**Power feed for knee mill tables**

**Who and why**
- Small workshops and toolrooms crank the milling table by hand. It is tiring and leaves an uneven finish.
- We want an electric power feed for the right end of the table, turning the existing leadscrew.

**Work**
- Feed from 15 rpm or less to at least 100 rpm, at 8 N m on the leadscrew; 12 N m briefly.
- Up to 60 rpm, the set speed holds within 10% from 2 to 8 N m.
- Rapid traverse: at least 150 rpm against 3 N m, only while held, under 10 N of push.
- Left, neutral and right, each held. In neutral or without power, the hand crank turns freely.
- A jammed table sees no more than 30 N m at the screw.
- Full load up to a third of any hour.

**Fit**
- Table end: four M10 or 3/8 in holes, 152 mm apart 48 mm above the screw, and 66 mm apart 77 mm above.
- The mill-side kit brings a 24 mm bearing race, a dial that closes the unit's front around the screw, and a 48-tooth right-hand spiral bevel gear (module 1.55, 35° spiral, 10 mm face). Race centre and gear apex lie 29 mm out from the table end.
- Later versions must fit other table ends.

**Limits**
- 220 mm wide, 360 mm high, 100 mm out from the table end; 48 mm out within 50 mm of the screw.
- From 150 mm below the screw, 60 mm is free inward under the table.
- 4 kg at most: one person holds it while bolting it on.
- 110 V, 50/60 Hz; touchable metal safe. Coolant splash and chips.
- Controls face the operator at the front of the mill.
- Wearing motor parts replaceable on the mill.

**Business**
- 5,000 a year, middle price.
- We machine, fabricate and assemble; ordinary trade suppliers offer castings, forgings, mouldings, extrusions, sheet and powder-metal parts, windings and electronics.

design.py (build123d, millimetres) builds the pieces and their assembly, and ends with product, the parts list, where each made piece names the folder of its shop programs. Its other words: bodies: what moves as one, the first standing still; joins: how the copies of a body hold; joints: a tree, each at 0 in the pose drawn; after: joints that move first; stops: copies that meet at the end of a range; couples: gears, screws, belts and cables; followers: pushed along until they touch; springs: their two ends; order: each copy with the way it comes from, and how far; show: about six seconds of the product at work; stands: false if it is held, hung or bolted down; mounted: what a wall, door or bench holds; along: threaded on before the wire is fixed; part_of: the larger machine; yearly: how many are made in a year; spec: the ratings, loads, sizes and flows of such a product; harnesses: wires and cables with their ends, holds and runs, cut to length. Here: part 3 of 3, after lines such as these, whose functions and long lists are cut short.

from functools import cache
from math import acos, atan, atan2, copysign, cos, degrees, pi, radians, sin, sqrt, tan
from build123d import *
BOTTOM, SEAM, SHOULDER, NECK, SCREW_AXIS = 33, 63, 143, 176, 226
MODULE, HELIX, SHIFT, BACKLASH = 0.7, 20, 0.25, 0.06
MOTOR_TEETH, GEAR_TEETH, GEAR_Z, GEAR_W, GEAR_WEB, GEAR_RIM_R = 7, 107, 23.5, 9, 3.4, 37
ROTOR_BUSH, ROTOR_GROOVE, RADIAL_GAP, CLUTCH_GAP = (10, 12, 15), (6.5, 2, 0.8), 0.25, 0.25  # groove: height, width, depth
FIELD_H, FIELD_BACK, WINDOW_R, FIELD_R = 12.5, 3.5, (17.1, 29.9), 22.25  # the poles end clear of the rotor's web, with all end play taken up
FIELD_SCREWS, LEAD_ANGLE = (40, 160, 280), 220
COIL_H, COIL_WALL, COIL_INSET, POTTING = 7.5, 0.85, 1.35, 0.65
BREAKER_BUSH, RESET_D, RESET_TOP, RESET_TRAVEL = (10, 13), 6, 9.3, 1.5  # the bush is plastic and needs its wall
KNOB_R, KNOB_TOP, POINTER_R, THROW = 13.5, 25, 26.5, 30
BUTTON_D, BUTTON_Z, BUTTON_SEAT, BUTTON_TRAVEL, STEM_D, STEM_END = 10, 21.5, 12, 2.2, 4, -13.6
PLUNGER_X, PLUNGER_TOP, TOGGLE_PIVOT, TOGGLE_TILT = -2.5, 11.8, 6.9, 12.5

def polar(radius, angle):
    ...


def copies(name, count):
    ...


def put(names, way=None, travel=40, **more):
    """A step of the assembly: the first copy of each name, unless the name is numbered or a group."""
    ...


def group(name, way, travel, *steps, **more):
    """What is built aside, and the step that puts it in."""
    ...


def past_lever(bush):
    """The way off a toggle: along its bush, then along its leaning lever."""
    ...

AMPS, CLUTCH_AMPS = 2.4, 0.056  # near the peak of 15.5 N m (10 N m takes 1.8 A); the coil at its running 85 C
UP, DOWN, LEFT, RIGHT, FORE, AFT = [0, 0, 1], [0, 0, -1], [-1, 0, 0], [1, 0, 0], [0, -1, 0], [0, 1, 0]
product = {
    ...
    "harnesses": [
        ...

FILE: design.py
        {"name": "Clutch leads", "after": "Cable clip-1",
         "ends": {"plug": {"board": "Circuit board-1", "ref": "J4", "fitted_in_place": True},
                  "coil": {"on": "Clutch coil-1", "by": "lead", "at": [*polar(FIELD_R, LEAD_ANGLE), BOTTOM - FIELD_BACK - COIL_WALL], "out": UP}},
         "runs": [["plug", 125, [-8, -40, 100], [-8, -38, 74], [-17, -16, 50], "coil"]],
         "wires": [["MINUS", "plug.1", "coil.1", "AWG22 yellow", CLUTCH_AMPS], ["BRUSH", "plug.2", "coil.2", "AWG22 blue", CLUTCH_AMPS]]},
    ],
    "order": [
        put("Lower housing"),
        put(copies("Dowel", 2), UP),
        *group("field", DOWN, 30, put("Field cup"), put("Coil cup", DOWN, 25), put("Clutch coil", DOWN, 15), put("Coil potting", in_place="poured")),
        put(copies("Field screw", 3), UP),
        *[step for k, way in ((1, FORE), (2, AFT)) for step in group(f"holder {k}", way, 60, put(f"Brush liner-{k}"), put(f"Brush holder-{k}", way))],
        put(copies("Holder screw", 2), DOWN),
        put(copies("Cable gland", 2), AFT),
        *group("spindle", UP, 80, put("Bevel pinion"), put(["Neck bearing inner", "Neck bearing outer"], DOWN), put("Drive shaft", DOWN), put("Cross pin", LEFT),
               put("End shim", DOWN, 60), put(["Shaft bearing inner", "Shaft bearing outer"], DOWN, 60)),
        put("Wave washer", UP),
        *group("stator", UP, 30, put("Stator core"), put("Field winding", in_place="wound"), put("Thermal protector", LEFT, 10)),
        *group("armature", UP, 120, put("Motor shaft"), put("Armature core", UP, 80), put("Commutator", DOWN), put("Armature winding", in_place="wound"),
               put("Fan", UP), put(["Motor bearing inner-1", "Motor bearing outer-1"], DOWN), put(["Motor bearing inner-2", "Motor bearing outer-2"], UP)),
        put("Motor shim", UP),
        put("Motor bridge", UP),
        put(copies("Motor screw", 2), UP, 90),
        *[step for k, way in ((1, FORE), (2, AFT)) for step in (put([f"Carbon brush-{k}", f"Brush spring-{k}"], way, 60), put(f"Brush cap-{k}", way))],
        put(["Earth washer", "Cable clip"], UP),
        put(["Earth screw", "Clip screw"], UP),
        *group("head", UP, 160, put("Upper housing"), put(["Pilot bearing cup", "Pilot bearing rollers"], DOWN, 150), put(["Needle bearing ring", "Needle bearing rollers"], FORE)),
        put(copies("Housing screw", 4), DOWN, 50),
        *group("controls", LEFT, 50, put("Control panel"), put("Panel gasket", RIGHT),
               *group("toggles", None, 0, put("Earth strap"), *[put([f"{name} switch", f"{name} lever"], path=past_lever(9.2)) for name in ("Power", "Jog")],
                      put(["Switch nut-3", "Switch nut-4"], path=past_lever(-8.8)), path=past_lever(6.9)),
               *[put(unit, RIGHT) for unit in (["Breaker", "Breaker button"], ["Lamp", "Lamp lens"], "Direction cam")],
               put(copies("Switch nut", 2), path=past_lever(-4.3)),
               put(["Breaker nut", "Panel nut"], LEFT),
               *[put(name, LEFT, 50) for name in ("Detent ball", "Detent spring", "Direction knob", "Button spring", "Rapid button")],
               put("Knob screw", DOWN, 15), put("Button clip", DOWN, 12),
               *group("board", RIGHT, 40, put("Circuit board"), *[put([f"Microswitch-{k}", f"Switch plunger-{k}"], LEFT) for k in (1, 2, 3)],
                      put(["Potentiometer", "Potentiometer shaft"], LEFT)),
               put(copies("Board screw", 4), RIGHT), put("Speed knob", LEFT)),
        put(copies("Panel screw", 4), LEFT),
        put("Thrust washer-1", DOWN),
        *group("gear", DOWN, 40, put("Clutch rotor"), put("Reduction gear", DOWN), put("Rotor bush", DOWN),
               lead=-pi * MODULE * GEAR_TEETH / sin(radians(HELIX)), at=[0, 0, GEAR_Z]),
        put("Thrust washer-2", DOWN),
        put("Disc pin", LEFT, 15),
        *group("disc", DOWN, 30, put("Clutch plate"), put("Drive disc", DOWN),
               *[put(copies(name, 3), DOWN) for name in ("Drive sleeve", "Release spring", "Sleeve washer", "Sleeve screw")]),
        put("Shaft washer", DOWN),
        put("Lock nut", DOWN),
        put("Gear cover", DOWN),
        *group("adapter", AFT, 60, put("Adapter"), put(copies("Head pin", 2), FORE)),
        put(copies("Head screw", 2), FORE, 60),
        put("Label", FORE),
    ],
    "show": [
        {"move": {"reset": RESET_TRAVEL}, "seconds": 0.15},
        {"move": {"reset": 0}, "seconds": 0.15},
        {"move": {"power": 2 * TOGGLE_TILT}, "seconds": 0.3},
        {"light": True, "seconds": 0.2},
        {"move": {"direction": THROW, "speed": 60, "clutch": CLUTCH_GAP}, "seconds": 0.6},
        {"move": {"motor": 7200}, "seconds": 2, "steady": True},
        {"move": {"rapid": BUTTON_TRAVEL}, "seconds": 0.2},
        {"move": {"motor": 14400}, "seconds": 1, "steady": True},
        {"move": {"rapid": 0, "direction": 0, "clutch": 0}, "seconds": 0.5},
        {"move": {"direction": -THROW, "clutch": CLUTCH_GAP}, "seconds": 0.4},
        {"move": {"motor": 9000}, "seconds": 1.5, "steady": True},
        {"move": {"direction": 0, "clutch": 0}, "seconds": 0.4},
    ],
}
